Hello,

We supply robot arms to machine builders, who fit them into welding and handling cells. We need a floor-standing, six-axis industrial arm with a hollow wrist, 4,000 a year.

It must carry 12 kg, with the load's centre in the plane of the tool face and up to 50 mm off its axis. It must reach 1,440 mm from the swivel axis to the wrist centre, and come back to a taught point within ±0.1 mm. We need at least ±150° of swivel. The three main axes must reach 180°/s, forearm roll and wrist bend 360°/s, and the tool face 540°/s.

With its mounting plate and lifting gear it may weigh 170 kg. The plate is welded to our stand, whose top is 400 mm square. The arm bolts to it with four M16 on a 260 mm square and two 12 mm pins, 204 by 264 mm apart; any arm must fit any plate. We lift it in by crane.

Our tools need a 62 mm spigot, eight M4 on a 56 mm circle, a 4 mm dowel and a 50 mm opening. Their lines run inside the forearm, through a clear 50 mm passage. Ship the arm with a removable 20 mm reference pin on the tool face. The elbow needs at least 15 signal wires, air on an Rc 3/8 port, and holding points for three hoses.

Our control cabinet stands apart and gives 200 V and 1,500 W. The arm must keep its joint positions when switched off and during upkeep, and every axis must hold if power fails. ISO 10218-1 applies. Expect spatter, dust, paint mist and 0 to 45 °C. Greasing must not mean taking the arm apart.

We understand that you machine, cut gears, work sheet, weld, mould plastics and assemble, and have foundries, forges, platers, grinders and electronics firms to call on.

Regards

**Design reasoning**

**What the arm has to hold**

The worst static case is the arm stretched out level with 12 kg (118 N) at the tool face. The payload alone asks 118 N × 1.385 m = 163 N m of the shoulder. With the arm's own weight I estimate 491 N m there and 174 N m at the elbow. The load's 50 mm offset adds about 1 N m. At the wrist the lever is √(100² + 50²) = 112 mm, so with the wrist's own weight the bend holds about 15 N m. The roll also carries the fork's motors and hump, which lie off its axis, and holds about 16. The twist holds 118 × 0.05 = 5.9 N m.

**1. Link lengths from the reach**

The shoulder stands 155 mm ahead of the swivel axis, the lower arm is 614 mm long, and the forearm lies 200 mm above the elbow and runs 640 mm to the wrist centre. That gives 155 + 614 + √(640² + 200²) = 1,439.5 mm. The raised forearm leaves its middle free for the tool's lines.

**2. Drives on their own axes**

Each main motor sits in line with a two-stage cycloidal reducer, whose own bearings carry the next link. A hollow swivel reducer with its motor to one side would let cables pass down the middle, but adds a gear pair and widens the turret. A limited swivel lets the harness roll round the reducer instead.

| Axis | Needs, N m | Motor × ratio × efficiency, N m | Rated / peak, N m |
|---|---|---|---|
| Swivel | acceleration only | 2.86 × 126 × 0.8 = 288 | 288 / 900 |
| Shoulder | 492 | 5.39 × 126 × 0.8 = 543 | 500 / 1,250 |
| Elbow | 175 | 2.86 × 107.66 × 0.8 = 246 | 245 / 612 |
| Roll | 16 | 0.447 × 85.5 × 0.68 − 2 = 24 | 22 / 55 |
| Bend | 15 | 0.447 × 80 × 0.68 × 0.96 = 23 | 22 / 51 |
| Twist | 5.9 | 0.447 × 50.2 × 0.67 × 0.96 = 14, less the drag of the flange's seals | 10 / 30 |

The wrist motors give 0.477 N m, less 0.03 for an input seal. The swivel's reducer, rated 412 N m, would be too small for the shoulder, which gets a 500 N m unit 165 mm across. A spring balancer would relieve it, but adds pivots and moving mass beside the arm.

**3. Iron low down, aluminium beyond the elbow**

A kilogram halfway along the forearm costs the shoulder about 9.3 N m, and only 8 are in hand. So elbow housing, forearm and wrist are A356 castings. Base and turret are grey iron, where weight costs the shoulder nothing.

The lower arm is ductile iron: a closed box of about 96 × 52 mm with walls of 6 to 8 mm. An open channel is easier to cast, but the same walls closed are tens of times stiffer in torsion (4A²t/perimeter against perimeter × t³/3). The cable trough therefore stands outside the box.

**4. A wrist with nothing in its middle**

Nested drive shafts from the elbow would surround the passage and swell the forearm. I put the bend and twist motors in the fork's root, above the bore, with a toothed belt down each prong. Bend ends in an 80:1 strain-wave reducer.

Twist goes through three spur gears to a hypoid pair of 68:2. A bevel pinion would have to stop outside the passage, with bearings on one side only. The hypoid pinion lies 34 mm off the twist axis, so its 11 mm shaft clears the flange's 55 mm sleeve by 1 mm, and its toothed end by some 0.4 mm.

The roll motor lies beside the bore and drives a hollow gear of 106 teeth. Its mount is 0.5 mm eccentric and turns in slots to set the backlash. Crossed roller bearings carry forearm and flange.

**5. Stops and brakes**

Every motor has a spring-closed brake. Swivel, shoulder and elbow also have a 24 mm hardened pin in a polyurethane tyre. At the elbow, peak torque gives 612 / 0.095 = 6.4 kN. On a 12 mm lever that bends the pin to 57 MPa. At the shoulder, 1,250 / 0.12 = 10.4 kN bends it to 92 MPa. That pin stands on a block on the turret, and two lugs on the lower arm meet it. A run into a stop at full speed loads pins, block and lugs harder, and must be worked out before release.

**6. Cables that roll**

- In the base the harness lies as a U between radii 68 and 134.5 mm, on an acetal plate.
- It loops past shoulder and elbow in sleeves.
- Wrist leads roll round an acetal guide tube that keeps them from the tool's lines.
- Four plug pairs and an air fitting under the turret cover separate the base's harness from the arm's.
- At the base, coded signal and power plugs cannot be swapped.
- A cell backs up the encoders. Its board takes a second cell before the first comes out.

**Making 4,000 a year**

- **Main bodies:** sand cast, since they need cores; 2.5 mm is left on machined faces. The lower arm's pilots for the reducers are bored to H7.
- **Prong covers, side cover, cable hood, gear cover:** die cast in A380, with draft. The volume pays for the dies.
- **Flat covers, sheet plates, brackets, clamp ring:** laser-cut, some bent. Outlines can change without tooling.
- **Shafts, other rings, caps, tool plate:** turned; seal lands and press seats on the input shafts are ground.
- **Roll gears:** hobbed last, in steel already at 30 HRC, so no later heat distorts them.
- **Twist spur gears:** hobbed, then induction-hardened on the teeth only.
- **Bought:** motors, reducers, hypoid set, bearings, seals, belts, pulleys, connectors, stop pins.

**Assembly and service**

1. Bolt the swivel reducer to the turret, clip in the harness loop and bolt on the base. Set it on the plate's pins and lower in the motor.
2. Add the shoulder reducer, lower arm and shoulder motor.
3. Build the elbow with its roll gear and bearing on the bench, then bolt it on.
4. Build the wrist, shim the hypoid ring, and slide the wrist into the fork. Fit the bend reducer from the left and the trunnion from the right.
5. Fit the wrist motors slid in by 6 mm, lay on the belts and tension them.
6. Bolt the forearm to the roll shaft and set the roll mesh.
7. Lay the arm's harness and close the covers with liquid gasket.

Each axis has a grease inlet and outlet. The bend's outlet lies under the left prong cover.

**Check against the brief**

- **12 kg:** not shown yet, as the shoulder holds an estimated 492 of 500 N m. The links' weights must be worked out, and the links lightened or the reducer enlarged if that fails. A load centred some 50 mm ahead of the face brings the roll to its rating, and at 70 mm shoulder and bend are there too. The reducer's supplier must confirm size and rating, and the motor's its rating at 45 °C.
- **Reach:** missed by half a millimetre, as the links give 1,439.5 mm; the lower arm must grow to 614.5 mm.
- **±0.1 mm:** to be tested.
- **Swivel:** met, ±170°. The harness loop's life is to be tested.
- **Speeds:** missed by full-stretch lifts, which the controller must hold below 140°/s for the sake of the power below; otherwise met, with 200°/s at the slowest main axis, 410°/s at roll and bend, 610°/s at the tool face.
- **Mass:** open, since 154 of the 170 kg allowed is an estimate; to be weighed.
- **Stand:** met; the plate is 356 mm square. Its zinc must be ground off where it is welded.
- **Any arm on any plate:** open; pin holes are held to 0.05 mm, and one pin is relieved to a diamond, but the round pin, if bought to m6 to press into the plate, can bind in the base's H7 hole. It needs a slip-fit head. The plate's holes must be measured after welding.
- **Crane:** two 24 mm eyes; to be proof-loaded. The arm can tip about the line through them, so it is always lifted with a third sling round it, which steadies it. Before release its centre of mass must be worked out in the folded lifting pose, to place that sling, and the slings' way past the lower arm checked. Higher eyes would foul the lower arm, which at its −86.5° stop clears their bracket by 13 mm.
- **Tool face and passage:** met, with a 62 mm spigot, eight M4 on 56 mm, a reamed hole for the 4 mm dowel, and 50 mm clear once the reference pin's plate is off.
- **Elbow services:** met; 17 wires, an Rc 3/8 port and three hose posts.
- **200 V, 1,500 W:** voltage met; power to be tested on a real duty, since the motors' ratings add up to 2.2 kW. With the reducer's 0.8 efficiency, a full-stretch lift at 180°/s draws 492 × 3.14 / 0.8 = 1,931 W at the shoulder alone. So the controller must be set to hold such lifts below 180 × 1,500 / 1,931 = 140°/s, less the motor's own losses, and they miss the speed asked for. That limit goes only if the buyer confirms before release that 1,500 W is a mean.
- **Positions kept:** met when switched off, for as long as the cell lasts, which must be worked out from the encoders' backup current. An axis that is unplugged must be zeroed again, so upkeep that parts a plug misses the need; that takes a backup cell on the motor's side.
- **Holding without power:** to be tested on every brake.
- **ISO 10218-1:** to be assessed. The three wrist axes have no hard stops; their limits are the controller's. A runaway drive could swing the arm past its range into someone, so the shoulder has hard stops at −86.5° and 156.5°, 1.5° outside its range. That range ends at −85°, since at −90° the lower arm would touch the lifting bracket.
- **Spatter, dust, mist, temperature:** to be tested.
- **Greasing:** met; one cover comes off for the bend.
- **Weakest spot:** the wrist leads at the roll axis bend to an estimated 24 to 28 mm radius, where their wires want 27. At 24 mm that is too tight, so the loop needs more room or thinner cables, and then a life test before release.

design.py (build123d, millimetres) builds the pieces and their assembly, and ends with product, the parts list, where each made piece names the folder of its shop programs. Its other words: bodies: what moves as one, the first standing still; joins: how the copies of a body hold; joints: a tree, each at 0 in the pose drawn; stops: copies that meet at the end of a range; couples: gears, screws, belts and cables; order: each copy with the way it comes from, and how far; show: about six seconds of the product at work; stands: false if it is held, hung or bolted down; mounted: what a wall, door or bench holds; yearly: how many are made in a year; spec: the ratings, loads, sizes and flows of such a product; drives: what moves each axis; tools: tool points with their payload; unit: two parts of one bought reducer or screw; harnesses: wires and cables with their ends, holds and runs, cut to length; tolerances: datums, sizes and fits that matter, by piece. Part 1 of 5:

FILE: design.py
"""Six-axis hollow-wrist industrial arm: 12 kg payload, 1440 mm reach."""
import functools
import math
from bisect import bisect
from collections import namedtuple
from itertools import accumulate

from build123d import *


# Each link has its own frame: x forward, y to the robot's left, z up, with the lower arm upright and the upper arm level.
X, Y, Z = Vector(1, 0, 0), Vector(0, 1, 0), Vector(0, 0, 1)

# Machined features. `out` points toward the tool; a bore or pad is placed by its floor, holes by their mouths.
Bore = namedtuple("Bore", "at out d rise fit", defaults=(False,))  # a fit is H7, with a lead-in
Pad = namedtuple("Pad", "at out w h rise r", defaults=(0,))  # r: the corner radius of a pocket; 0 is faced right across
Spigot = namedtuple("Spigot", "at out d rise around")  # a boss that is left standing on a face, which is cut out to the diameter `around`
Holes = namedtuple("Holes", "points out d depth kind pitch", defaults=("drill", 0))  # drill, tap, ream or flat
Slot = namedtuple("Slot", "start end out d depth radius", defaults=(0,))  # between two points of its floor; with a radius, anticlockwise seen from the tool
Turned = namedtuple("Turned", "start outside inside edge", defaults=((), 0.4))  # steps of (diameter, up to z), with chamfered edges
Screws = namedtuple("Screws", "body points out d length grip head", defaults=("cap",))  # points lie under the heads


def facing(at, out):
    """The plane through `at` that looks along `out`."""
    return Plane(at, x_dir=Y if abs(Vector(out).X) > 0.9 else X, z_dir=out)


def polar(r, angle):
    return r * math.cos(math.radians(angle)), r * math.sin(math.radians(angle))


def circle_of(at, out, d, angles, first=0):
    """Points on a bolt circle: so many evenly spaced, or at the angles given."""
    angles = [first + 360 * k / angles for k in range(angles)] if isinstance(angles, int) else angles
    return [facing(at, out).from_local_coords(polar(d / 2, a)) for a in angles]


def at_x(x, places):
    return [Vector(x, y, z) for y, z in places]


def at_y(y, places):
    return [Vector(x, y, z) for x, z in places]


def at_z(z, places):
    return [Vector(x, y, z) for x, y in places]


# ---- Axes
SHOULDER_X, SHOULDER_Z, LOWER_ARM, ELBOW_RISE, UPPER_ARM, FLANGE_X = 155, 450, 614, 200, 640, 100
POSE = {"swivel": 30, "shoulder": 16, "elbow": -23, "roll": 5, "bend": -53, "twist": 0}
RANGE = {"swivel": (-170, 170), "shoulder": (-85, 155), "elbow": (-85, 140), "roll": (-150, 150), "bend": (-135, 90), "twist": (-210, 210)}

# ---- Shop sizes
STOCK = 2.5  # left on cast faces that are machined
LEAD_IN = 0.5
EDGE_BREAK = 0.4  # on cut edges that a hand meets
SLIP = 0.04  # taken off a spigot that is located in an H7 bore
CLOSE = 0.01  # play of a ground pilot that centres a gear
PRESS = 0.007  # interference of a bearing ring: shaft k5, housing M7
ALLOY_PRESS = 0.02  # the same for a turning outer ring in aluminium: N7
NIP = 0.2  # a clamped bearing ring stands proud of its seat by more than its width's tolerance
FLOAT = 0.5  # room behind the sliding ring of a shaft's second bearing
PITCH = {3: 0.5, 4: 0.7, 5: 0.8, 6: 1, 8: 1.25, 10: 1.5, 12: 1.75, 16: 2}
CLEAR = {3: 3.4, 4: 4.5, 5: 5.5, 6: 6.6, 8: 9, 10: 11, 16: 18}
CAP_HEAD = {3: (5.5, 2.5), 4: (7, 3), 5: (8.5, 4), 6: (10, 5), 8: (13, 6), 10: (16, 8), 16: (24, 14)}  # ISO 4762: head, key

# ---- Bought drive units
Servo = namedtuple("Servo", "flange spigot pcd length")
LARGE_SERVO, MAIN_SERVO = Servo(130, 110, 145, 180), Servo(100, 80, 115, 170)
SERVO_FLANGE_T, SERVO_SHAFT_D, SERVO_SHAFT_L, SERVO_CAP_D, SERVO_CAP_L, SERVO_BRAKE_L = 14, 19, 36, 78, 34, 48
POWER_SOCKET_D, ENCODER_SOCKET_D, ENCODER_SOCKET_X, SOCKET_L = 23, 17, 50, 8
POWER_PLUG_KNEE, POWER_PLUG_L, ENCODER_PLUG_L = 26, 36, 46
SMALL_SERVO = Servo(40, 30, 46, 117)
SMALL_STATOR_L, SMALL_BRAKE_END, SMALL_POWER_Z, SMALL_ENCODER_Z = 64, 90, 77, 96
STUB_D, STUB_FLAT, STUB_L, HUB_L = 8, 3.5, 9.8, 10  # the flatted shaft end that takes a pulley or a wave generator
Cycloid = namedtuple("Cycloid", "od spigot length flange pcd screw out_d out_pcd out_screw planet_d crank_r")
SHOULDER_CYCLOID = Cycloid(165, 140, 64, (20, 40), 153, 6, 122, 98, 10, 38, 27)
LARGE_CYCLOID = Cycloid(159, 136, 64, (20, 40), 147, 6, 118, 94, 10, 36, 26)
SMALL_CYCLOID = Cycloid(133, 113, 58, (20, 38), 123, 5, 98, 78, 8, 29, 22.5)
CARRIER_HOLES = [a + b for a in (60, 180, 300) for b in (-22, 0, 22)]
MOTOR_GAP = 20  # from a cycloidal reducer's back to its motor's flange
Wave = namedtuple("Wave", "od spigot pcd screws out_d out_pcd out_screws cup_d hub out_thread play")  # hub: from, to
BEND_WAVE, ROLL_WAVE = Wave(70, 56, 63, 12, 40, 30, 8, 47, (13, 21), 0, SLIP), Wave(62, 48, 55, 8, 34, 23, 6, 40, (15, 30), 8, CLOSE)
WAVE_L, WAVE_FLANGE_T, WAVE_HUB_D, WAVE_FLUTE_D, WAVE_BALL_GAP = 26, 10, 18, 4, 3
INPUT_SEAL, ROLL_SEAL, BULKHEAD_SEAL, FLANGE_SEAL, WRIST_SEAL = (30, 47, 7), (100, 110, 5), (85, 95, 5), (64, 74, 6), (55, 63, 5)
ROLL_INPUT_SEAL, BEND_INPUT_SEAL, TWIST_INPUT_SEAL, TRUNNION_SEAL = (WAVE_HUB_D, 32, 7), (18, 26, 4), (17, 25, 4), (40, 50, 4)
ROLL_BEARING, FLANGE_BEARING = (90, 130, 16), (80, 96, 8)
B6803, B6902, B6807, B686, B698, PINION_BEARING = (17, 26, 5), (15, 28, 7), (35, 47, 7), (6, 13, 5), (8, 19, 6), (8, 22, 11)
CONDUIT_D, TRUNK_D, BRANCH_D, WRIST_LEAD_D, BATTERY_D = 32, 20, 17, 8.5, 18  # what the P-clips close round
DOWEL_D, BASE_DOWEL_D, BASE_DOWEL_L = 3, 12, 30
DOWEL, BASE_DOWEL, ANCHOR_WASHER, BATTERY = Turned(0, [(DOWEL_D, 10)]), Turned(0, [(BASE_DOWEL_D, BASE_DOWEL_L)], (), 1), Turned(0, [(30, 3)], [(17, 3)], 0.2), Turned(-25, [(BATTERY_D, 25)])
DOWEL_ZONE, BASE_DOWEL_ZONE = 0.02, 0.05  # position tolerances of the dowel holes; each pair is cut in one set-up
DOWEL_SLIP_D = 3.02  # reamer for a cover, which slips over the dowels that are pressed into its housing
BASE_DOWEL_SUNK, DIAMOND_LAND = 14, 2.5  # the base's second pin is relieved to two lands, and takes up 0.1 of error in the holes' distance
DIAMOND_PRESS, DIAMOND_SHANK_L, DIAMOND_COLLAR_D, DIAMOND_COLLAR_T = 0.03, 11.5, 16, 2  # its shank is r6; its collar lies sunk in the floor plate, under the base
DIAMOND_PIN = Turned(0, [(BASE_DOWEL_D + DIAMOND_PRESS, DIAMOND_SHANK_L), (DIAMOND_COLLAR_D, DIAMOND_SHANK_L + DIAMOND_COLLAR_T), (BASE_DOWEL_D - SLIP, BASE_DOWEL_L)], (), 0.8)
# The end stops of swivel, shoulder and elbow are hardened pins in polyurethane tyres; the other axes' limits are the controller's.
# The drives' peak torque bends a pin to 92 MPa, a crash of 60 kN to 550
BUFFER_D, BUFFER_H, BUFFER_PIN, BUFFER_PIN_L, BUFFER_PRESS = 34, 20, 24, 34, 0.04
CRADLE_D, CRADLE_DEPTH = 36, 4  # the milled hollow that a tyre strikes
LUG_FACE = BUFFER_D / 2 - CRADLE_DEPTH
OVERRUN = {"swivel": 1, "shoulder": 1.5, "elbow": 2}  # degrees from the end of the controller's range to the stop: 3 mm
STOPS = {name: (RANGE[name][0] - over, RANGE[name][1] + over) for name, over in OVERRUN.items()}
CLIP_W, CLIP_T, CLIP_TAB_T = 12, 1.5, 2
Grommet = namedtuple("Grommet", "link place bore w top wall draft")  # z runs along the bore, y out of the notch, whose mouth lies `top` from the bore
GROMMET_LIP, GROMMET_SQUEEZE = 2.5, 0.3

# ---- Base
FLOOR_PLATE, FLOOR_PLATE_T = 356, 20
FOOT, FOOT_T, ANCHOR_SQUARE, RAIL_W, RELIEF = 300, 20, 260, 50, 2
BASE_DOWELS = [(102, 132), (-102, -132), (-102, 132), (102, -132)]  # the first two stand on the floor plate's dowel and diamond pin
DRUM = [(0, 10), (149, 10), (149, 21), (146, 27), (143, 161), (0, 161)]
CABLE_FLOOR_Z, CABLE_ROOM_R = 14, 134.5
CABLE_ROOM = [(68, CABLE_FLOOR_Z), (CABLE_ROOM_R, CABLE_FLOOR_Z), (CABLE_ROOM_R, 170), (65, 170)]  # the harness rolls in it as a lying U
GLIDE_R, GLIDE_ARC, GLIDE_T, GLIDE_SCREWS = (76, 128), (-110, 116), 2, [polar(82, a) for a in (-104, 0, 110)]  # its floor
TAPE_Z, TAPE_T = (22, 157), 0.5  # its wall
GREASE_RIB_ANGLE, GREASE_RIB_T, GREASE_RIB_R, GREASE_RIB_Z, GREASE_WELL_R = 240, 18, 147, 89, 45  # leads the swivel's spent grease out
SWIVEL_STOP_R, SWIVEL_STOP_Z, SWIVEL_BLOCK_X, SWIVEL_BLOCK_Z, SWIVEL_FOOT_W = 168, 162, (-210, -139), (139, 158), 76  # the block stands on a wide foot
SWIVEL_BLOCK_W = 2 * (polar(SWIVEL_STOP_R, STOPS["swivel"][1])[1] + CRADLE_DEPTH) - BUFFER_D
SWIVEL_SEAT_Z, PEDESTAL_ROOF_Z, PEDESTAL_ROOM_D = 98, 80, 114
PANEL_X, BOX_H, BOX_WALL = -245, 135, 8
DRAINS, DRAIN_D = [polar(100, a) for a in (-30, 30)], 20
BOX_PLAN = [(PANEL_X - STOCK, 145), (-178, 145, 14), (-150, 108, 14), (-80, 108)]
BOX_ROOM = [(PANEL_X + 12, 137), (-182, 137, 8), (-154, 100, 8), (-80, 100)]
BOX_MOUTH, PANEL_Z = (258, 104), 69
ZERO_BOSS, ZERO_BOSS_D, ZERO_BOSS_Z = (-184, 118), 50, 160
ZERO_BOSS_HOLES, BOX_TOP_HOLES = [(-178, 108), (-195, 112)], [(-222, y) for y in (66, 26, 12, -82)]
BOX_TOP_PAD, BOX_TOP_PAD_D = (-225, 104), 28
PANEL, PANEL_T = (288, 130), 4
PANEL_FACE = PANEL_X - PANEL_T
PANEL_SCREWS = [*[(y, PANEL_Z + z) for y in (-136, -12, 136) for z in (-58, 58)], (-136, 40)]
MAIN_SOCKETS, MAIN_SOCKET, MAIN_CUTOUT, MAIN_SOCKET_HOLES = [(106, 69), (46, 69)], (43, 93, 28), (35, 65), (32, 83)  # size 10 B housings
SIGNAL_CODE, POWER_CODE = [(-12, 27), (12, 27)], [(12, 27), (12, -27)]  # coding pins: neither cable goes into the other's socket
SIGNAL_HOOD, POWER_HOOD = 34, 58
USER_SOCKET, USER_THREAD, EARTH_POINT = (-6, 52), 20, (14, 28)
AIR_PORTS, AIR_THREAD = [(-4, 102), (-114, 102)], 16  # the second is a plugged spare
BATTERY_WINDOW, BATTERY_WINDOW_SIZE, BATTERY_COVER = (-60, 92), (60, 46), (80, 64)
BOARD_AT, BOARD, BOARD_T, BOARD_HOLES, SPACER_L = (-76, 41), (72, 36), 1.6, [(-31, 0), (31, 0)], 8

# ---- Turret
SWIVEL_MOTOR_Z = SWIVEL_SEAT_Z + LARGE_CYCLOID.length + MOTOR_GAP
TURRET_Z, TURRET_FLOOR_Z, DECK_Z, TURRET_WALL, HUB_D = 164, 175, 250, 9, 176
MOTOR_BASE_Z, MOTOR_BASE_D, MOTOR_BASE_NECK = 170, 160, 134
MOTOR_BASE = Turned(SWIVEL_SEAT_Z + LARGE_CYCLOID.flange[1], [(MOTOR_BASE_D, MOTOR_BASE_Z), (MOTOR_BASE_NECK - 0.2, SWIVEL_MOTOR_Z)],
                    [(LARGE_CYCLOID.spigot, TURRET_Z), (36, SWIVEL_MOTOR_Z - 12.5), (INPUT_SEAL[1], SWIVEL_MOTOR_Z - 5), (MAIN_SERVO.spigot, SWIVEL_MOTOR_Z)], LEAD_IN)
BOWL = [(TURRET_Z, -156, 156, -156, 156, 2, 0), (200, -156, 166, -156, 156, 2.1, 0), (260, -156, 196, -150, 156, 2.4, 0),
        (330, -156, 224, -140, 148, 2.5, 0), (420, -156, 236, -130, 128, 2.5, 0)]
ABOVE_RIM = [(-170, 200), (-70, 200), (-70, DECK_Z - 1), (30, DECK_Z - 1, 120), (130, 298, 150), (245, 416), (245, 430), (-170, 430)]
RIGHT_RIM_Z = 196
CHEEK_Y, SHOULDER_MOTOR_Y = -40, 15
SHOULDER_SEAT_Y = SHOULDER_MOTOR_Y - MOTOR_GAP - SHOULDER_CYCLOID.length
CHEEK = [(170, 84, 152, -41, -17, 4), (230, 82, 176, -41, -19, 4), (300, 80, 208, -41, -18, 4), (350, 76, 225, -41, -6, 4.5),
         (390, 72, 234, -39, 10, 5), (445, 70, 240, -38, 12, 6)]
RIB_FROM, RIB_TO, RIB_T = (92, -26), (-20, -118), 12
RIB = [(0, 170), (145, 170), (145, DECK_Z - 4), (112, DECK_Z - 4), (108, 318, 12), (50, 362, 60), (0, 372)]
POCKET_Z, POCKET_FOOT_R, POCKET_SIDE_Y = 168, 198, 153
POCKET_PLAN = [(-40, POCKET_SIDE_Y), (-140, POCKET_SIDE_Y, 6), (-146, 90, 6), (-214, 90, 6), (-244, -14, 220), (-200, -126, 200), (-155, -196, 8), (-58, -196, 4), (-58, -135), (-40, -135)]
POCKET_ROOM = [(-30, 144), (-122, 144, 8), (-122, 52, 6), (-144, 52, 6), (-150, 82, 6), (-208, 82, 6), (-235, -14, 200), (-192, -122, 190), (-151, -188, 8), (-30, -188)]
DECK_COVER = [(-60, -195, 4), (-155, -195, 8), (-199, -126, 200), (-243, -14, 220), (-213, 89, 6), (-141, 89, 3), (-141, 33, 3), (-78, 33, 3), (-78, -20, 20), (-60, -80, 20)]
DECK_SCREWS = [(-205, 76), (-220, -42), (-190, -116), (-149, -183), (-69, -88), (-69, -122)]
POCKET_LID_AT, POCKET_LID, POCKET_LID_HOLES, POCKET_WINDOW = (-94, 213), (70, 66), (58, 54), (42, 40)
STEP_LUG, ZERO_LUG = ((-148, 132, 215), (36, 40, 50)), ((-176, 112, 197), (66, 52, 16))  # centre, size
ZERO_LUG_HOLES, ZERO_LUG_SLOT = [(-176, 128), (-178, 114), (-196, 122)], ((-190, 101, 207), (56, 6, 10))
RATING_PLATE, RATING_PLATE_AT = (36, 84), (-169, -26)
BLANKING_PLUG, BLANKING_PLUG_AT = Turned(-4, [(20, 0), (25, 1.5)]), (-99, -151)
BOWL_BOSS, BOWL_BOSS_D = (62, 156, 236), 16
BOWL_DRAIN, BOWL_DRAIN_D = (20, 157, TURRET_FLOOR_Z + 3.5), 8
STOP_DOG, STOP_DOG_ANGLE = ((186, 0, 207), (56, 58, 16)), 45  # takes the cam of a zone switch, where the user fits one
SWIVEL_STOP_LUG, SWIVEL_STOP_LUG_Z = [(144, 42, 3), (190, 22, 16)], (TURRET_Z + 1, 208)  # half of its plan
SHOULDER_STOP_R, SHOULDER_STOP_ANGLE, SHOULDER_STOP_Y = 120, 244, -62  # the buffer below the shoulder, which meets two lugs on the lower arm
SHOULDER_STOP_AT = Vector(polar(SHOULDER_STOP_R, SHOULDER_STOP_ANGLE)) + (SHOULDER_X, SHOULDER_Z)
SHOULDER_BLOCK, SHOULDER_BLOCK_Y = (40, 80, 16, (SHOULDER_STOP_AT.X - 2, SHOULDER_STOP_AT.Y - 22)), (-30, -60)  # carries it out past the rib, so that the lugs clear that
# Bulkheads under the edges of cover and hood shut the pocket, with its plugs and the floor's slot, off from the open bowl and from its mouth
BOWL_WALL_X, POCKET_WALL = (-66.5, -59.5), 7
BOWL_WALL = [(-60, -100), (-60, -80, 20), (-78, -20, 20), (-78, 28, 3), (BOWL_WALL_X[1], 28, 9), (BOWL_WALL_X[1], 113, 3), (-48, 113), (-48, 147), (BOWL_WALL_X[0], 147),
             (BOWL_WALL_X[0], 40, 3), (-85, 40, 8), (-85, -21, 27), (-67, -81, 13), (-67, -100)]
SEAM_BAR, SEAM_BAR_Z = [(-147, 28, 4), (-72, 28), (-72, 40), (-122, 40, 4), (-122, 60), (-147, 60)], 238
MOUTH_AT, MOUTH_ANGLE, MOUTH_WALL_L = (-72, -164, 222), -20, (-32, 34)
FLOOR_SLOT_R, FLOOR_SLOT_W, FLOOR_SLOT_FROM, FLOOR_SLOT_ARC = 111, 38, 158, 46
BRACKET_PADS = [((-30, 131), (56, 38)), ((-42, -118), (76, 44))]  # centre, size
HOOD_Y, HOOD_WALL, HOOD_FLANGE_X = (35, 153), 3, -139
HOOD = [(-60, 0), (-79, 35, 5), (-105, 35, 5), (-122, 19, 5), (-124, 0)]
LIFT_X, LIFT_T, LIFT_R, LIFT_HALF, LIFT_TOP, LIFT_TOE_X = -57, 6, 8, 150, 354, -8
LIFT_NOTCH, LIFT_FEET, LIFT_EYES, LIFT_EYE_D = (-88, 40, 294), [(108, LIFT_HALF), (-LIFT_HALF, -88)], [(126, 331), (-126, 331)], 24
SHEET_T = 2

# ---- Lower arm: a closed box with a cable trough along its outer wall; rows of (z, x0, x1, y0, y1, fullness, widest line)
ARM = [(0, -83, 83, -88, -50, (4, 6), -74), (60, -78, 72, -108, -47, (4, 6), -88), (105, -84, 44, -130, -54, (3.6, 5), -102),
       (150, -91, 18, -144, -86, (3.4, 5), -122), (205, -93, 4, -152, -108, (3.6, 5), -135), (260, -93, 3, -165, -113, (3.8, 5), -144),
       (425, -93, 3, -165, -113, (3.8, 5), -144), (480, -88, 12, -161, -107, (3.6, 5), -139), (520, -77, 28, -149, -95, (3.6, 5), -128),
       (560, -66, 46, -133, -84, (3.6, 6), -114), (600, -64, 60, -121, -82, (4, 6), -106), (632, -60, 60, -116, -82, (4, 6), -103)]
ARM_ROOM = [(70, -68, 56, -105, -76, (4, 5), -92), (105, -78, 37, -123, -72, (3.6, 5), -103), (150, -85, 12, -138, -94, (3.4, 5), -122),
            (205, -87, -2, -146, -115, (3.6, 5), -135), (260, -87, -3, -159, -121, (3.8, 5), -144), (390, -87, -3, -159, -121, (3.8, 5), -144),
            (430, -87, -3, -159, -119, (3.8, 5), -144), (480, -82, 6, -155, -113, (3.6, 5), -139), (520, -70, 21, -142, -104, (3.6, 5), -127),
            (556, -59, 36, -128, -104, (3.6, 5), -117)]
TROUGH = [(30, -72, 70, -102, -76, 8, -88), (105, -77, 36, -158, -96, 8, -128), (150, -84, 11, -184, -116, 8, -150), (205, -86, -3, -192.5, -130, 8, -162),
          (260, -86, -4, -192.5, -138, 8, -166), (425, -86, -4, -192.5, -138, 8, -166), (480, -81, 5, -187, -132, 8, -160), (520, -70, 20, -169, -120, 8, -146),
          (560, -60, 39, -147, -106, 8, -128), (604, -58, 56, -126, -98, 8, -112)]
TROUGH_WALL = 6
CHANNEL = [(z - 4 * (z < 50) + 4 * (z > 600), x0 + TROUGH_WALL, x1 - TROUGH_WALL, y0 - 40, y1 - 3, n, mid) for z, x0, x1, y0, y1, n, mid in TROUGH]
ARM_MID_X, ARM_OPENINGS, ARM_OPENING_D = -45, (286, 356), 48  # the core's prints
CORE_HOLES, CORE_HOLE_D = [(-18, -100, 96), (-22, -126, 530)], 24  # they carry its ends
ARM_SIDE_HOLE = (-72, -115, 321)
ELBOW_MOTOR_Y, ELBOW_HUB_D, ELBOW_HUB_Y = -21, 146, -72
ELBOW_SEAT_Y = ELBOW_MOTOR_Y - MOTOR_GAP - SMALL_CYCLOID.length
PILOT_H, SKIRT_FLOOR, SKIRT_GAP, SHOULDER_SKIRT_H, ELBOW_SKIRT_H = 3, 10, 1.5, 26, 25  # heights from the carrier's seat; the gap round the reducer's flange
SHOULDER_HUB = [(0, -18 - STOCK), (HUB_D / 2 + 0.5, -18 - STOCK, 8), (HUB_D / 2 + 1.5, SHOULDER_SKIRT_H + STOCK, 1.5), (0, SHOULDER_SKIRT_H + STOCK)]
ELBOW_HUB = [(0, -16 - STOCK), (54, -16 - STOCK, 6), (ELBOW_HUB_D / 2 - 0.5, 0, 10), (ELBOW_HUB_D / 2, ELBOW_SKIRT_H + STOCK, 1.5), (0, ELBOW_SKIRT_H + STOCK)]
ARM_FACE_Y = (-87, -115)  # under the screw heads at shoulder and elbow
ARM_COVER_Y, ARM_COVER, ARM_COVER_Z = -189, (78, 288), 310
ARM_COVER_SCREWS = [(ARM_MID_X + x, ARM_COVER_Z + z) for x in (-32, 32) for z in (-130, 130)]
ARM_CLIPS = [(ARM_MID_X - 21, -153, 203), (ARM_MID_X + 3, -166.5, 350)]
ARM_BOSSES = [(-96, -1, [(-132, 212), (-132, 444)]), (8, 1, [(-132, 224), (-132, 418)])]  # face, side, places
ARM_TOP_BOSS, ARM_TOP_BOSS_Y = (-56, 640), -133
ELBOW_STOP_R, ELBOW_STOP_ANGLE, ELBOW_STOP_Y = 95, 262, -84  # the buffer below the elbow, which meets two lugs on the keel
ELBOW_STOP_AT = Vector(polar(ELBOW_STOP_R, ELBOW_STOP_ANGLE)) + (0, LOWER_ARM)
ELBOW_MEETINGS = [(ELBOW_STOP_ANGLE - stop, side) for stop, side in zip(STOPS["elbow"], (1, -1))]
SHOULDER_MEETINGS = [(SHOULDER_STOP_ANGLE + stop, side) for stop, side in zip(STOPS["shoulder"], (-1, 1))]
SHOULDER_LUG, SHOULDER_LUG_Y = [(80, LUG_FACE), (131, LUG_FACE, 2), (123, 40, 10), (96, 60), (70, 60)], (-88, -66)  # radius, and distance beyond the middle of the buffer
STOP_BLOCK, STOP_BLOCK_X = [(-116, 472), (-64, 472, 4), (-64, 496, 4), (ELBOW_STOP_Y + STOCK, 497, 2), (ELBOW_STOP_Y + STOCK, 562), (-98, 562)], (-36, 9)
HUB_PAD, HUB_PAD_ANGLE = ((90, -58, 0), (8, 22, 24)), 33  # centre, size
ZERO_RIB, ZERO_RIB_X = [(-44, 80), (-44, 112, 8), (-114, 176), (-80, 120), (-70, 80)], (-22, 8)

# ---- Elbow housing; the roll axis runs along x at z = ELBOW_RISE
BARREL_D, SEAM_X, BARREL_END_X = 150, 130, 260
BULKHEAD_X = (214, 222)  # parts the cable room from the roll gears' grease room
BARREL_ROOM = [(0, 120), (62, 120), (62, 143, 2), (68, 148, 3), (68, BULKHEAD_X[0], 4), (44.5, BULKHEAD_X[0]), (44.5, BULKHEAD_X[1]), (59, BULKHEAD_X[1], 2), (59, 270), (0, 270)]
KEEL = [(-74, -52, 12), (-34, -90, 60), (38, -90, 80), (256, 132, 10), (256, 165, 10), (134, 165, 10), (134, 92, 24), (40, 70, 60), (-74, 62, 14)]
KEEL_Y, KEEL_WALL = (-62, -4), 7
KEEL_WELL = (-3, -50)  # here the grease passage opens behind the reducer
KEEL_ROOM = [(82, -32, 6), (198, 86, 6), (146, 110, 6), (138, 82, 10), (58, 62, 6), (82, 20, 60)]
NECK = [(40, 84, 150, -58, -10, 3), (80, 120, 200, -66, 14, 3), (120, 133, 240, -68, 40, 3.2), (160, 133, 254, -62, 58, 3.5), (185, 134, 254, -60, 64, 3.5)]
NECK_ROOM = [(84, 140, 186, -54, 0, 3), (120, 144, 210, -58, 30, 3.2), (160, 148, 212, -52, 46, 3.5)]
DUCT_WEB = [(84, 67), (92, 57), (166, 108), (148, 108)]  # floor of the harness duct
ELBOW_LUG, ELBOW_LUG_Y = [(64, LUG_FACE), (106, LUG_FACE, 2), (94, 34, 10), (52, 62), (42, 50)], (-80, -42)  # radius, and distance beyond the middle of the buffer that meets it
STRIP_X, STRIP_Y, STRIP, STRIP_HOLES = -77, -34, (20, 100), (-40, -24, 24, 40)
SIDE_Y = -118
SIDE_BLOCK = [(100, 103, 20), (234, 103, 20), (247, 116, 20), (247, 218, 24), (208, 256, 24), (100, 256, 20)]
SIDE_WINDOW = [(146, 200, 8), (214, 200, 8), (200, 236, 8), (146, 236, 8)]
LEAD_WAY = [(-96, 198, 6), (-40, 198, 6), (-40, 218, 6), (-96, 218, 6)]  # on from the window into the rear cover
SIDE_COVER = [(66, 104, 11), (104, 66, 11), (148, 110, 12), (218, 110, 18), (239, 131, 18), (239, 214, 18), (204, 249, 18), (134, 249, 14), (132, 166, 12)]
SIDE_COVER_H, COVER_WALL, COVER_CROWN = 34, 3, 7
SIDE_BOSS_AT, SIDE_BOSS_D, SIDE_BOSS_H = (180, 180), 76, 1.5
SIDE_WALL_AT = (149, 149)  # a wall across the cover, where it leaves the housing's face; the tail beyond only shrouds the sleeved harness
SIDE_WALL = [(x + side * COVER_WALL / 2, z + side * COVER_WALL / 2 * math.tan(math.pi / 8)) for side in (1, -1) for x, z in ((120, 178), (174, 124), (174, 100))[::side]]
SIDE_SCREWS = [(156, 244), (222, 223), (224, 125), (160, 116)]
ELBOW_CLIP = (90, SIDE_Y - STOCK, 65)
TOP_PAD_Z, TOP_PAD_AT, TOP_PAD = 296, (160, -16), (50, 84)
ROLL_TEETH, ROLL_PINION_TEETH, ROLL_DRIVE_ANGLE = 106, 62, 215  # module 1
# The drive sits off centre in its mount, which is turned in its slots until 0.02 of backlash is left: the centres close by ROLL_SET
# Both gears are finish-hobbed in steel that is already hardened and tempered to 30 HRC, in place of ground teeth; their flanks bear 450 MPa rated, 710 at peak
ROLL_ECCENTRIC, ROLL_SLOT_ARC, ROLL_SET = 0.5, 30, 0.08
ROLL_DRIVE_Y, ROLL_DRIVE_Z, _ = Vector(polar((ROLL_TEETH + ROLL_PINION_TEETH) / 2 - ROLL_SET, ROLL_DRIVE_ANGLE)) + (0, ELBOW_RISE)
ROLL_OFFSET = Vector(polar(ROLL_ECCENTRIC, ROLL_DRIVE_ANGLE - 90))
ROLL_GEAR_X, ROLL_FACE, ROLL_MOTOR_X, ROLL_BEARING_X, ARM_ROOT_X = 226, 12, 188, 244, 271
ROLL_SEAL_X = ROLL_GEAR_X - WAVE_L - ROLL_INPUT_SEAL[2]
TOOL_BORE = 50
ROLL_SEAT_D, ROLL_SEAT_X, ROLL_SLEEVE_D, ROLL_SLOT_W, MOUNT_RING, MOUNT_GROOVE = 68, 152, 78.5, 5, (64, 2), (64.8, 141, 143.7)
ROLL_DRIVE_ROOM = [(0, 120), (31.5, 120), (31.5, 151), (35, 151), (35, 204), (33.5, 208), (33.5, 222), (35.5, 224), (35.5, 241, 2), (0, 241)]
CLAMP_RING, CLAMP_RING_T = (86, 62), 4  # spreads the four screws' 18 kN over the slotted flange, which then holds 80 N m against the drive's 32
ROLL_MOUNT = Turned(SEAM_X - 5, [(CLAMP_RING[0], SEAM_X), (ROLL_SEAT_D - SLIP, 150), (66, 202)], [(57, ROLL_MOTOR_X), (28.4, 202)])
CLAMP_RING_X = ROLL_MOUNT.start - CLAMP_RING_T
ROLL_PINION = Turned(ROLL_GEAR_X - 1.5, [(ROLL_PINION_TEETH + 2, ROLL_GEAR_X + ROLL_FACE)], [(34, ROLL_GEAR_X), (12, ROLL_GEAR_X + ROLL_FACE)])
ROLL_GEAR = Turned(BULKHEAD_X[0], [(BULKHEAD_SEAL[0], ROLL_GEAR_X), (ROLL_TEETH + 2, ROLL_GEAR_X + ROLL_FACE), (99, ROLL_BEARING_X), (90 - CLOSE, 247)], [(55, 247)], 0.8)
ROLL_SHAFT = Turned(247 + NIP, [(90 + PRESS, BARREL_END_X), (100, ARM_ROOT_X + 2)], [(55, ARM_ROOT_X + 2)])
ROLL_CAP = Turned(BARREL_END_X, [(BARREL_D, 270)], [(118, 262), (110, 267), (103, 270)])
LEAD_SLOT_Y, LEAD_SLOT, LEAD_BUSH_X, LEAD_BUSH_L = -35, (12, 20), 229, 12  # the wrist leads pass gear and shaft here, with their plugs on
# They roll round the guide tube as a U that takes the room's whole length, from a clip on a spacer under the rear cover to a clamp on the gear
LOOP_CLIP, LOOP_SPACER_L, LEAD_POST_ANGLE, LEAD_POST_L, LEAD_POST_STUD_L = polar(47, 123), 35, 120, 12, 6
RING_X = 71
REAR_CONE = [(0, RING_X - STOCK), (45, RING_X - STOCK), (49, RING_X + 3), (75, 105, 3), (75, SEAM_X + STOCK), (0, SEAM_X + STOCK)]
REAR_CONE_ROOM = [(0, 60), (27, 60), (27, 81), (47, 81, 3), (63, 101, 6), (63, 140), (0, 140)]
LOBE_X = 32
LOBE = [(LOBE_X, -108, -49, 126, 204, 3.5, 152), (70, -112, -47, 119, 216, 3.5, 152), (96, -115, -34, 110, 222, 3.2, 152),
        (118, -117, -20, 103, 228, 3, 152), (SEAM_X + STOCK, -117, -20, 103, 230, 3, 152)]
LOBE_ROOM = [(LOBE_X + 9, -104, -53, 129, 202, 3.5, 152), (70, -107, -51, 124, 211, 3.5, 152), (96, -110, -39, 115, 217, 3.2, 152),
             (118, -112.5, -25, 108, 223, 3, 152), (SEAM_X + 8, -112.5, -25, 108, 225, 3, 152)]
MOTOR_BLISTER, MOTOR_BLISTER_ROOM = [(0, 62), (29, 62, 7), (30, 104), (0, 104)], [(0, 67), (24, 67, 2), (25, 112), (0, 112)]  # round the roll motor's tail
OUTLET_Z, USER_OUTLET, AIR_OUTLET = 226, (62, -80), (96, -80)
LUG_PLATE_D, LUG_PLATE_T, LUG_R = 90, 3, 52
BORE_RING = Turned(RING_X - 8, [(76, RING_X - LUG_PLATE_T), (60 - SLIP, 81)], [(TOOL_BORE, 69), (54, 81)], 0.8)
GUIDE_TUBE = Turned(69, [(54.1, 260), (54.7, 272)], (), LEAD_IN)  # pressed into the bore ring; its far end runs in the roll shaft, with play for its warmth
SEAM_PCD, SEAM_DOWEL_DEPTH = 137, 5
SEAM_DOWELS = circle_of((SEAM_X, 0, ELBOW_RISE), X, SEAM_PCD, [-55, 95])  # they centre the rear cover, and the guide tube with it
GUARD_X, GUARD_Y, GUARD_Z, GUARD_LEG_Y, GUARD_LEG_Z = 0, (-120, -16), (132, 172), -54, 194
SHELF_Y, SHELF_X, SHELF_STEP, SHELF_T = (-94, 60), (76, 128, 184), 20, 4
POSTS, POST_X, POST_FOOT_T = (-64, -17, 30), 100, 6
POST = Turned(0, [(44, POST_FOOT_T), (27, 24), (24, 84)], (), 1)

# ---- Upper arm, about the wrist centre
ROOT_X = ARM_ROOT_X - UPPER_ARM
PRONG_Y, PRONG_R, HUMP_Z, PRONG_COVER_H = 68, 42, 95, 18
PRONG = [(-361, 24, 16), (-260, 12, 300), (PRONG_R, -52, PRONG_R), (PRONG_R, 35.5, PRONG_R), (-256, HUMP_Z, 200), (-361, HUMP_Z, 28)]
FORK_GAP = [(60, -58), (-108, -58, 60), (-150, -46, 60), (-204, -39, 32), (-204, 39, 32), (-150, 46, 200), (-90, 51, 200), (60, 51)]
ROOT = [(ROOT_X - STOCK, -67, 67, -67, 67, 2, 0), (-340, -67, 67, -67, 67, 2, 0), (-310, -66, 66, -60, 66, 2.1, 4), (-270, -64, 64, -45, 64, 2.3, 14),
        (-228, -62, 62, -24, 62, 2.6, 22), (-190, -60, 60, -7, 60, 3, 26), (-150, -56, 56, 0, 56, 3, 28)]
ROOT_ROOM = [(-353, -55, 55, -60, 60, 2.2, 0), (-335, -55, 55, -60, 60, 2.2, 0), (-310, -55, 55, -54, 60, 2.2, 4), (-278, -53, 53, -39, 58, 2.3, 14)]
BORE_MOUTH = [(-250, -18, 17), (-190, -22), (-190, 22), (-250, 18, 17)]  # where the tool bore leaves the underside
MOTOR_ROOM, MOTOR_ROOM_Y = [(-354, 34, 5), (-225, 34, 5), (-225, 84, 5), (-260, 88, 20), (-354, 88, 16)], 52
MOTOR_TAIL_ROOM, MOTOR_TAIL_Y = (53, 46), 60.5  # a recess in the wall across from each motor's mount
PRONG_POCKETS = [([(-208, 16, 6), (-56, -16, 6), (-56, 40, 6), (-208, 70, 6)], 1, 56), ([(-212, 17, 6), (-146, 3, 6), (-146, 58, 6), (-212, 71, 6)], -1, 53)]
HATCHES, HATCH, HATCH_COVER = [(-291, 28), (-291, -28)], (38, 46), (62, 54)
HUMP_PAD, HUMP_PAD_HOLES = ((-358, 53, 68), (12, 18, 34)), (60, 76)  # centre, size
PRONG_LUG, PRONG_LUG_D = (-150, 57, -21), 14
BEND_SEAT_Y, BEND_BOSS_Y = 36, 39
BELT_PITCH, BELT_W, BELT_Y, PULLEY_TEETH, LARGE_PULLEY_TEETH = 3, 6, 76.5, 40, 50
BEND_BELT, TWIST_BELT = 642, 804
WRIST_MOTOR_Z, WRIST_MOTOR_Y, MOUNT, MOUNT_SHIFT, MOUNT_T = 60, 60, (65, 47), 8.5, 4
BELT_SLACKEN, BELT_TIGHTEN = 6, 1.5  # a motor slides in until its belt lifts over the flanges, and out to tension it
MOUNT_SLOT_X, MOUNT_SLOT_Y = 27, (-6, 16)  # where the slots begin; both screws lie between the belt's runs
PRONG_SCREWS = [(-346, 27.4), (-300, 90), (-216, 82), (-128, 64.4), (-40, 46.8), (-40, -29.4), (-128, -10.9), (-216, 7.8), (-284, 19.9)]
RIGHT_PRONG_SCREWS = [*PRONG_SCREWS, (37, -2)]  # on the left, the bend reducer leaves no wall for the tenth
BEND_SEAL_Y, TWIST_SEAL_Y, TRUNNION_SEAL_Y, TWIST_BEARING_Y = 61.8, 57.5, 52.5, 48  # the seals' shoulders, and the twist shaft's inner bearing
BEND_HOUSING = Turned(BEND_SEAL_Y - BEND_INPUT_SEAL[2], [(31, 62), (70 - SLIP, 65), (56, 70.5)], [(BEND_INPUT_SEAL[1], BEND_SEAL_Y), (23.5, 63), (26, 70.5)], 0.3)
CIRCLIP_GROOVE = (27.2, 68, 69.3)  # DIN 472, 26 x 1.2
BEND_SPACER = Turned(47, [(11, 49)], [(8.1, 49)], 0.1)  # between the shaft's inner bearing and the wave generator
BEND_TAIL_Y = BEND_SPACER.start - B698[2]
BEND_SHAFT = Turned(BEND_TAIL_Y + NIP, [(STUB_D - 0.02, BEND_SEAT_Y + BEND_WAVE.hub[1]), (BEND_INPUT_SEAL[0], 62), (19.5, 63), (17 + PRESS, 67.9), (STUB_D - 0.02, 77.8)], (), 0.3)
# The wrist bearing's outer ring turns, and is pressed flush into the gear cover; the trunnion slides into the inner ring, its shoulder FLOAT behind it
TRUNNION = Turned(45, [(B6807[0] - CLOSE, 52 + FLOAT), (TRUNNION_SEAL[0], 58), (44 - SLIP, 65), (62, 68)],
                  [(26 + 0.01, TWIST_BEARING_Y + B6803[2] + FLOAT), (TWIST_INPUT_SEAL[1], TWIST_SEAL_Y), (22, 60), (25, 61), (28 - PRESS, 68)], 0.3)

# ---- Wrist; the twist axis runs along x. Three spur gears of module 1 drive a hypoid pinion that lies across a hollow ring gear
INPUT_TEETH, IDLER_TEETH, DRIVE_TEETH, BACKLASH = 22, 49, 26, 0.04
RING_TEETH, RING_FACE, PINION_STARTS, PINION_D, PINION_LEAD, PINION_FACE = 68, (72, 88), 2, 16, 6.8, (12, 30)
PINION_AT, PINION_FLANKS, HYPOID_ROOT, HYPOID_PLAY = (63, 34), {-1: 10, 1: 30}, 1.2, 0.01  # flanks: pressure angles toward the toe and the heel
GEAR_Y, DRIVE_GEAR_Y = (38, 44), (39, 45)
TWIST_SHAFT = Turned(GEAR_Y[0], [(INPUT_TEETH + 2, GEAR_Y[1]), (19, TWIST_BEARING_Y), (17 + PRESS, 53), (TWIST_INPUT_SEAL[0] - SLIP, 61), (15 + PRESS, 67.9), (STUB_D - 0.02, 77.8)], (), 0.2)
IDLER = Turned(32, [(6 + PRESS, 37), (8, GEAR_Y[0]), (IDLER_TEETH + 2, GEAR_Y[1]), (8, 48), (6 + PRESS, 52.5)], (), 0.3)
DRIVE_GEAR = Turned(DRIVE_GEAR_Y[0], [(DRIVE_TEETH + 2, DRIVE_GEAR_Y[1]), (13, 47.5)], [(8, 47.5)], 0.3)
PINION_BEARING_Y = 36.5
PINION_END_Y = PINION_BEARING_Y + PINION_BEARING[2]
PINION = Turned(NIP - PINION_END_Y, [(8 + PRESS, -PINION_BEARING_Y), (11, -PINION_FACE[1]), (PINION_D + 2, -PINION_FACE[0]), (11, DRIVE_GEAR_Y[0]), (8 + 2 * PRESS, 48), (6 + PRESS, 52.5)], (), 0.3)
KEY, KEY_Z, KEY_FLOOR, KEYWAY_TO = (2, 2, 8), 43.4, 2.8, 5  # DIN 6885 A
WRIST_D, WRIST_X, FLANGE_BEARING_X, WRIST_SEAL_X, COLLAR_D = 110, (52, 86), 78, 49.5, 72
RING_SHIM = Turned(FLANGE_BEARING_X - 0.3, [(85, FLANGE_BEARING_X)], [(FLANGE_BEARING[0], FLANGE_BEARING_X)], 0)  # chosen at assembly to take the play out of the hypoid mesh
# The ring gear's hub enters the bearing and stops short of the flange with any shim, so that its sunk screws clamp the inner ring
RING_TIP_X, RING_WEB_X, RING_SINK, RING_HUB_X, FLANGE_SEAT_X = PINION_AT[0] + PINION_D / 2 - 1, 74, 3.2, 80.7, 81.2
RING_GEAR = Turned(RING_TIP_X, [(RING_FACE[1], RING_SHIM.start), (FLANGE_BEARING[0] - CLOSE, RING_HUB_X)], [(RING_FACE[0], RING_WEB_X), (55.2, RING_HUB_X)], 0)
FLANGE = Turned(WRIST_SEAL_X - 1, [(55 - SLIP, FLANGE_SEAT_X), (FLANGE_BEARING[0] + PRESS, WRIST_X[1]), (85, 88.2), (64, 96), (62, FLANGE_X)], [(TOOL_BORE, FLANGE_X)])  # tool face: 62 spigot, 8 x M4 on 56, dowel 4
FLANGE_CAP = Turned(WRIST_X[1], [(WRIST_D + 6, 93), (84, 96)], [(91, 88.8), (74, 94.8), (67, 96)], 0.5)
BULGE_D, PINION_BOSS_D, PINION_BOSS_Y = 28, 36, PINION_END_Y - 1
PINION_CAP = Turned(PINION_BOSS_Y + NIP, [(PINION_BOSS_D, 50), (18, 52.2)], [(PINION_BEARING[1] + SLIP, PINION_END_Y), (14, 50.7)], 0.3)
CASE_Y, CASE_FLOOR_Y, CASE_SEAT_Y, CASE_COVER_Y, DIE_STOCK = -29, -37, -48, -55.5, 0.8
COVER_HUB_D, COVER_HUB_Y = 52, TRUNNION_SEAL_Y + TRUNNION_SEAL[2]  # holds the wrist bearing and the seal outside it
DRUM_STEP = (74.5, 16)  # ahead of and below this corner the drum stays round, over the flange bearing
DRUM_LUG, DRUM_LUG_ANGLE = ((80, 58, 0), (10, 14, 12)), 215  # centre, size
GEAR_CASE = [(-36, -36, 35), (73, -36, 12), (73, 17.5, 2), (84, 17.5, 4), (84, 58, 14), (10, 58, 36), (-36, 16, 36)]
CASE_SCREWS, CASE_DOWELS = [(-29, -8), (8, -30), (62, -29), (76, 50), (47, 52), (-8, 31)], [(-24, 17), (48, -20)]
LEFT_CHEEK, LEFT_CHEEK_Y = [(-26, -22, 22), (60, -36), (60, 44), (-26, 22, 22)], 26
TOOL_PLATE = Turned(FLANGE_X - 2, [(TOOL_BORE - SLIP, FLANGE_X), (66, 105)], [(9, 105)])
TOOL_PIN = Turned(105, [(20, 168)], (), 1)


def belt_span(length, teeth_1, teeth_2):
    """The distance between two pulleys that a belt of this length asks for."""
    free, step = length - BELT_PITCH * (teeth_1 + teeth_2) / 2, BELT_PITCH * (teeth_2 - teeth_1) / math.pi
    return (free + math.sqrt(free ** 2 - 2 * step ** 2)) / 4


BEND_SPAN, TWIST_SPAN = belt_span(BEND_BELT, PULLEY_TEETH, PULLEY_TEETH), belt_span(TWIST_BELT, PULLEY_TEETH, LARGE_PULLEY_TEETH)
BEND_MOTOR_X, TWIST_MOTOR_X = (-math.sqrt(span ** 2 - WRIST_MOTOR_Z ** 2) for span in (BEND_SPAN, TWIST_SPAN))
FIRST_MESH, SECOND_MESH, PINION_REACH = (INPUT_TEETH + IDLER_TEETH) / 2, (IDLER_TEETH + DRIVE_TEETH) / 2, math.hypot(*PINION_AT)
IDLER_ANGLE = math.degrees(math.atan2(PINION_AT[1], PINION_AT[0]) + math.acos((FIRST_MESH ** 2 + PINION_REACH ** 2 - SECOND_MESH ** 2) / (2 * FIRST_MESH * PINION_REACH)))
IDLER_AT = polar(FIRST_MESH, IDLER_ANGLE)


def meshed(toward, teeth, turn, other_teeth):
    """How far a gear is turned to mesh with one that is turned by `turn`, and from which it lies `toward`."""
    return toward + 180 + (180 + (toward - turn) * teeth) / other_teeth


IDLER_TURN = meshed(IDLER_ANGLE, INPUT_TEETH, 0, IDLER_TEETH)
PINION_TURN = meshed(math.degrees(math.atan2(PINION_AT[1] - IDLER_AT[1], PINION_AT[0] - IDLER_AT[0])), IDLER_TEETH, IDLER_TURN, DRIVE_TEETH) % (360 / DRIVE_TEETH)
ROLL_PINION_TURN = meshed(ROLL_DRIVE_ANGLE, ROLL_TEETH, POSE["roll"], ROLL_PINION_TEETH)

# ---- Where the links stand
BASE = Pos(0, 0, FLOOR_PLATE_T) * Rot(0, 0, 90)
TURRET = BASE * Rot(0, 0, POSE["swivel"])
LOWER = TURRET * Pos(SHOULDER_X, 0, SHOULDER_Z) * Rot(0, POSE["shoulder"], 0)
ELBOW = LOWER * Pos(0, 0, LOWER_ARM) * Rot(0, -POSE["elbow"], 0)
UPPER = ELBOW * Pos(UPPER_ARM, 0, ELBOW_RISE) * Rot(POSE["roll"], 0, 0)
WRIST = UPPER * Rot(0, -POSE["bend"], 0)
HAND = WRIST * Rot(POSE["twist"] + PINION_TURN * PINION_STARTS / RING_TEETH, 0, 0)


def seat(at, out, turn=0):
    """The place of a piece whose z lies along `out`."""
    return facing(at, out).location * Rot(0, 0, turn)


# ---- Where the units sit on their links
ALONG_X, LEFT, RIGHT = seat((0, 0, 0), X), seat((0, 0, 0), Y), seat((0, 0, 0), -Y)
SWIVEL_UNIT, SWIVEL_MOTOR = seat((0, 0, SWIVEL_SEAT_Z), Z), seat((0, 0, SWIVEL_MOTOR_Z), Z, 90)
SHOULDER_UNIT, SHOULDER_MOTOR = seat((SHOULDER_X, SHOULDER_SEAT_Y, SHOULDER_Z), Y), seat((SHOULDER_X, SHOULDER_MOTOR_Y, SHOULDER_Z), Y, 180)
ELBOW_UNIT, ELBOW_MOTOR = seat((0, ELBOW_SEAT_Y, 0), Y), seat((0, ELBOW_MOTOR_Y, 0), Y)
SHOULDER_CARRIER, ELBOW_CARRIER = seat((0, SHOULDER_SEAT_Y, 0), Y), seat((0, ELBOW_SEAT_Y, LOWER_ARM), Y)

ROLL_AXIS, ROLL_DRIVE, ROLL_OUTPUT = seat((0, 0, ELBOW_RISE), X), seat((0, ROLL_DRIVE_Y, ROLL_DRIVE_Z), X), seat((-UPPER_ARM, 0, 0), X)
ROLL_UNIT, ROLL_MOTOR = seat((ROLL_GEAR_X, ROLL_DRIVE_Y, ROLL_DRIVE_Z), -X), seat((ROLL_MOTOR_X, ROLL_DRIVE_Y, ROLL_DRIVE_Z), -X, -90)
ROLL_FLEXSPLINE, ROLL_SEAT = ROLL_UNIT * Rot(0, 0, -ROLL_PINION_TURN), ROLL_DRIVE * Pos(-ROLL_OFFSET)
BEND_UNIT = seat((0, BEND_SEAT_Y, 0), Y)
BEND_MOTOR, TWIST_MOTOR = seat((BEND_MOTOR_X, WRIST_MOTOR_Y, WRIST_MOTOR_Z), -Y, 180), seat((TWIST_MOTOR_X, -WRIST_MOTOR_Y, WRIST_MOTOR_Z), Y)
MOTOR_PULLEY = Pos(0, 0, WRIST_MOTOR_Y - PRONG_Y) * Rot(180, 0, 0)
IDLER_AXIS, PINION_AXIS = seat((IDLER_AT[0], 0, IDLER_AT[1]), -Y, IDLER_TURN), seat((PINION_AT[0], 0, PINION_AT[1]), -Y, PINION_TURN)
PINION_CAP_SEAT = seat((PINION_AT[0], 0, PINION_AT[1]), Y)
BOARD_SEAT = seat((PANEL_X + SPACER_L, *BOARD_AT), X)
LEAD_POST_SEAT = seat((*polar(-LEAD_SLOT_Y, LEAD_POST_ANGLE), ROLL_GEAR.start), -Z, -LEAD_POST_ANGLE)
LOOP_SEAT = ROLL_AXIS * seat((*LOOP_CLIP, SEAM_X), -Z, 63)
MOUTH = Pos(MOUTH_AT) * Rot(0, 0, MOUTH_ANGLE)
SHELF_TOP = TOP_PAD_Z + SHELF_STEP + SHELF_T

# P-clips: link, place of the screw hole with the loop toward its x, bundle
CLIPS = {
    "base": ("base", seat((*polar(113, 130), CABLE_FLOOR_Z + 1), Z, -42), TRUNK_D),
    "under turret": ("turret", seat((*polar(99, 120), TURRET_Z - 1), -Z, -108), TRUNK_D),
    "pocket": ("turret", MOUTH * seat((-28, CONDUIT_D / 2 + 8, -CONDUIT_D / 2 - CLIP_T), Z, -90), CONDUIT_D),
    "arm low": ("lower arm", seat(ARM_CLIPS[0], -Y, -15), CONDUIT_D),
    "arm high": ("lower arm", seat(ARM_CLIPS[1], -Y, 180), BRANCH_D),
    "elbow": ("elbow", seat(ELBOW_CLIP, -Y, 145), BRANCH_D),
    "loop": ("elbow", LOOP_SEAT * Pos(0, 0, LOOP_SPACER_L), WRIST_LEAD_D),
    "battery": ("base", seat((PANEL_FACE, BATTERY_WINDOW[0], BATTERY_WINDOW[1] - 12), X, 90), BATTERY_D),
}
# Slit grommets, each in a notch that a cover closes
GROMMETS = {
    "bowl": Grommet("turret", seat((sum(BOWL_WALL_X) / 2, 98, DECK_Z - 10), X), WRIST_LEAD_D, 16, 10, POCKET_WALL, 0),
    "mouth": Grommet("turret", MOUTH * ALONG_X, CONDUIT_D, 38, DECK_Z - MOUTH_AT[2], POCKET_WALL, 0),
    "side": Grommet("elbow", Plane((SIDE_WALL_AT[0], SIDE_Y - 12, SIDE_WALL_AT[1]), x_dir=X - Z, z_dir=X + Z).location, BRANCH_D, 24, 12, COVER_WALL, 1.5),
}
# Grease plugs of 1 mm pitch: link, mouth, way out, length of the passage, thread
GREASE = {
    "swivel in": ("turret", (0, -60, SWIVEL_MOTOR_Z), Z, 19, 8),
    "swivel out": ("base", (*polar(GREASE_RIB_R, GREASE_RIB_ANGLE), GREASE_RIB_Z), Vector(polar(1, GREASE_RIB_ANGLE)), GREASE_RIB_R - GREASE_WELL_R, 10),
    "shoulder in": ("turret", (SHOULDER_X, -2, SHOULDER_Z + HUB_D / 2 - 1), Z, 24, 8),
    "shoulder out": ("lower arm", (0, ARM_FACE_Y[0], 0), -Y, 20, 8),
    "elbow in": ("elbow", (KEEL_WELL[0], -38, KEEL[1][1]), -Z, KEEL_WELL[1] - KEEL[1][1], 8),
    "elbow out": ("lower arm", (0, ARM_FACE_Y[1], LOWER_ARM), -Y, 18, 8),
    "roll in": ("elbow", (ROLL_GEAR_X + ROLL_FACE / 2, 0, ELBOW_RISE + BARREL_D / 2 - 1), Z, 17, 8),
    "roll out": ("elbow", (SIDE_BLOCK[2][0] + 1, ROLL_DRIVE_Y - 14, ROLL_DRIVE_Z - 22), X, 11, 8),
    "bend in": ("wrist", (LEFT_CHEEK[0][0] + 1, 31.5, 0), -X, 26, 6),
    "bend out": ("upper arm", (23.5, BEND_HOUSING.outside[-1][1], 0), Y, 10, 6),
    "twist in": ("wrist", (68, 0, WRIST_D / 2 - 1), Z, 15, 6),
    "twist out": ("wrist", (45, CASE_COVER_Y, 34), -Y, 10, 6),
}
PLUGS = {6: ("Small grease plug", 6), 8: ("Grease plug", 8), 10: ("Drain plug", 8)}  # thread: piece, length
# Earth screws, each on a bare face: link, place, way out
EARTHS = {
    "panel earth": ("base", (PANEL_X, *EARTH_POINT), X),
    "turret earth": ("turret", (-170, 62, 215), Z),
    "arm earth": ("lower arm", (-22, -166.5, 345), -Y),
    "elbow earth": ("elbow", (218, SIDE_Y, 160), -Y),
    "fork earth": ("upper arm", (-290, 36, 38), Z),
}
# Stop buffers: link, seat, way out
BUFFERS = {
    "swivel": ("turret", (SWIVEL_STOP_R, 0, SWIVEL_STOP_Z), -Z),
    "elbow": ("lower arm", (ELBOW_STOP_AT.X, ELBOW_STOP_Y, ELBOW_STOP_AT.Y), Y),
    "shoulder": ("turret", (SHOULDER_STOP_AT.X, SHOULDER_STOP_Y, SHOULDER_STOP_AT.Y), -Y),
}


def carried(place, points):
    return [(place * Pos(p)).position for p in points]


def way(place, direction):
    return (place * Pos(direction)).position - place.position


def screws_on(body, place, points, out, *size):
    """Screws given in the coordinates of a unit that sits at `place`."""
    return Screws(body, carried(place, points), way(place, out), *size)


def corners(w, h, middle=(0, 0)):
    return [(middle[0] + a * w / 2, middle[1] + b * h / 2) for a in (-1, 1) for b in (-1, 1)]


def case_holes(unit):
    return circle_of((0, 0, unit.flange[0]), Z, unit.pcd, 16, 11.25)


def carrier_holes(unit, z=0):
    return circle_of((0, 0, z), Z, unit.out_pcd, CARRIER_HOLES)


def output_holes(unit, z):
    return circle_of((0, 0, z), Z, unit.out_pcd, unit.out_screws, 180 / unit.out_screws)


def motor_holes(motor):
    return circle_of((0, 0, SERVO_FLANGE_T), Z, motor.pcd, 4, 45)


def clip_screw(d):
    """The size and length of the screw that holds a P-clip."""
    return (4, 6) if d == BATTERY_D else (5, 10)


SMALL_MOTOR_HOLES = circle_of((0, 0, 5), Z, SMALL_SERVO.pcd, 2, 45)
POST_HOLES = circle_of((0, 0, POST_FOOT_T), Z, 35, 2, 25)
# Cap screws on the drives are of class 12.9. Every screw is set in thread locker, which also seals those that pass a grease room; faces that
# close a grease room, and those of the covers, take liquid gasket. Neither compound is drawn or listed as a join
SCREWS = {
    "anchor": Screws("base", at_z(FOOT_T + 1, corners(ANCHOR_SQUARE, ANCHOR_SQUARE)), Z, 16, 40, FOOT_T + 1),
    "panel": Screws("base", at_x(PANEL_FACE, PANEL_SCREWS), -X, 5, 10, PANEL_T),
    "main sockets": Screws("base", at_x(PANEL_FACE - 5, [p for at in MAIN_SOCKETS for p in corners(*MAIN_SOCKET_HOLES, at)]), -X, 4, 10, 5),
    "battery cover": Screws("base", at_x(PANEL_FACE - PANEL_T, corners(68, 52, BATTERY_WINDOW)), -X, 3, 8, PANEL_T),
    "board": screws_on("base", BOARD_SEAT, at_z(BOARD_T, BOARD_HOLES), Z, 3, 6, BOARD_T),
    "glide plate": Screws("base", at_z(CABLE_FLOOR_Z + GLIDE_T, GLIDE_SCREWS), Z, 5, 10, GLIDE_T, "painted"),
    "swivel carrier": screws_on("base", SWIVEL_UNIT, carrier_holes(LARGE_CYCLOID, -18), -Z, 10, 35, 18),
    "swivel case": screws_on("turret", SWIVEL_UNIT, case_holes(LARGE_CYCLOID), -Z, 6, 60, 52),
    "swivel motor": screws_on("turret", SWIVEL_MOTOR, motor_holes(MAIN_SERVO), Z, 8, 25, SERVO_FLANGE_T),
    "swivel pinion": screws_on("swivel rotor", SWIVEL_UNIT, [(0, 0, 8)], -Z, 5, 50, 40),
    "shoulder carrier": screws_on("lower arm", SHOULDER_CARRIER, carrier_holes(SHOULDER_CYCLOID, -18), -Z, 10, 35, 18),
    "shoulder case": screws_on("turret", SHOULDER_UNIT, case_holes(SHOULDER_CYCLOID), -Z, 6, 30, 20),
    "shoulder motor": screws_on("turret", SHOULDER_MOTOR, motor_holes(LARGE_SERVO), Z, 8, 25, SERVO_FLANGE_T),
    "shoulder pinion": screws_on("shoulder rotor", SHOULDER_UNIT, [(0, 0, 8)], -Z, 5, 50, 40),
    "elbow carrier": screws_on("lower arm", ELBOW_CARRIER, carrier_holes(SMALL_CYCLOID, -16), -Z, 8, 30, 16),
    "elbow case": screws_on("elbow", ELBOW_UNIT, case_holes(SMALL_CYCLOID), -Z, 5, 30, 18),
    "elbow motor": screws_on("elbow", ELBOW_MOTOR, motor_holes(MAIN_SERVO), Z, 8, 25, SERVO_FLANGE_T),
    "elbow pinion": screws_on("elbow rotor", ELBOW_UNIT, [(0, 0, 8)], -Z, 5, 50, 34),
    "deck cover": Screws("turret", at_z(DECK_Z + SHEET_T, DECK_SCREWS), Z, 5, 10, SHEET_T, "painted"),
    "hood": Screws("turret", at_z(DECK_Z + HOOD_WALL, [(-132, 142), (-132, 64)]), Z, 5, 10, HOOD_WALL, "painted"),
    "pocket lid": Screws("turret", at_y(POCKET_SIDE_Y + SHEET_T, corners(*POCKET_LID_HOLES, POCKET_LID_AT)), Y, 5, 10, SHEET_T, "painted"),
    "transport bracket": Screws("turret", at_z(DECK_Z + LIFT_T, [(-22, 128), (-22, -128)]), Z, 10, 20, LIFT_T),
    "arm cover": Screws("lower arm", at_y(ARM_COVER_Y - SHEET_T, ARM_COVER_SCREWS), -Y, 5, 10, SHEET_T, "painted"),
    "roll cap": Screws("elbow", circle_of((265.5, 0, ELBOW_RISE), X, 140, 8, 22.5), X, 4, 12, 5.5 + NIP),
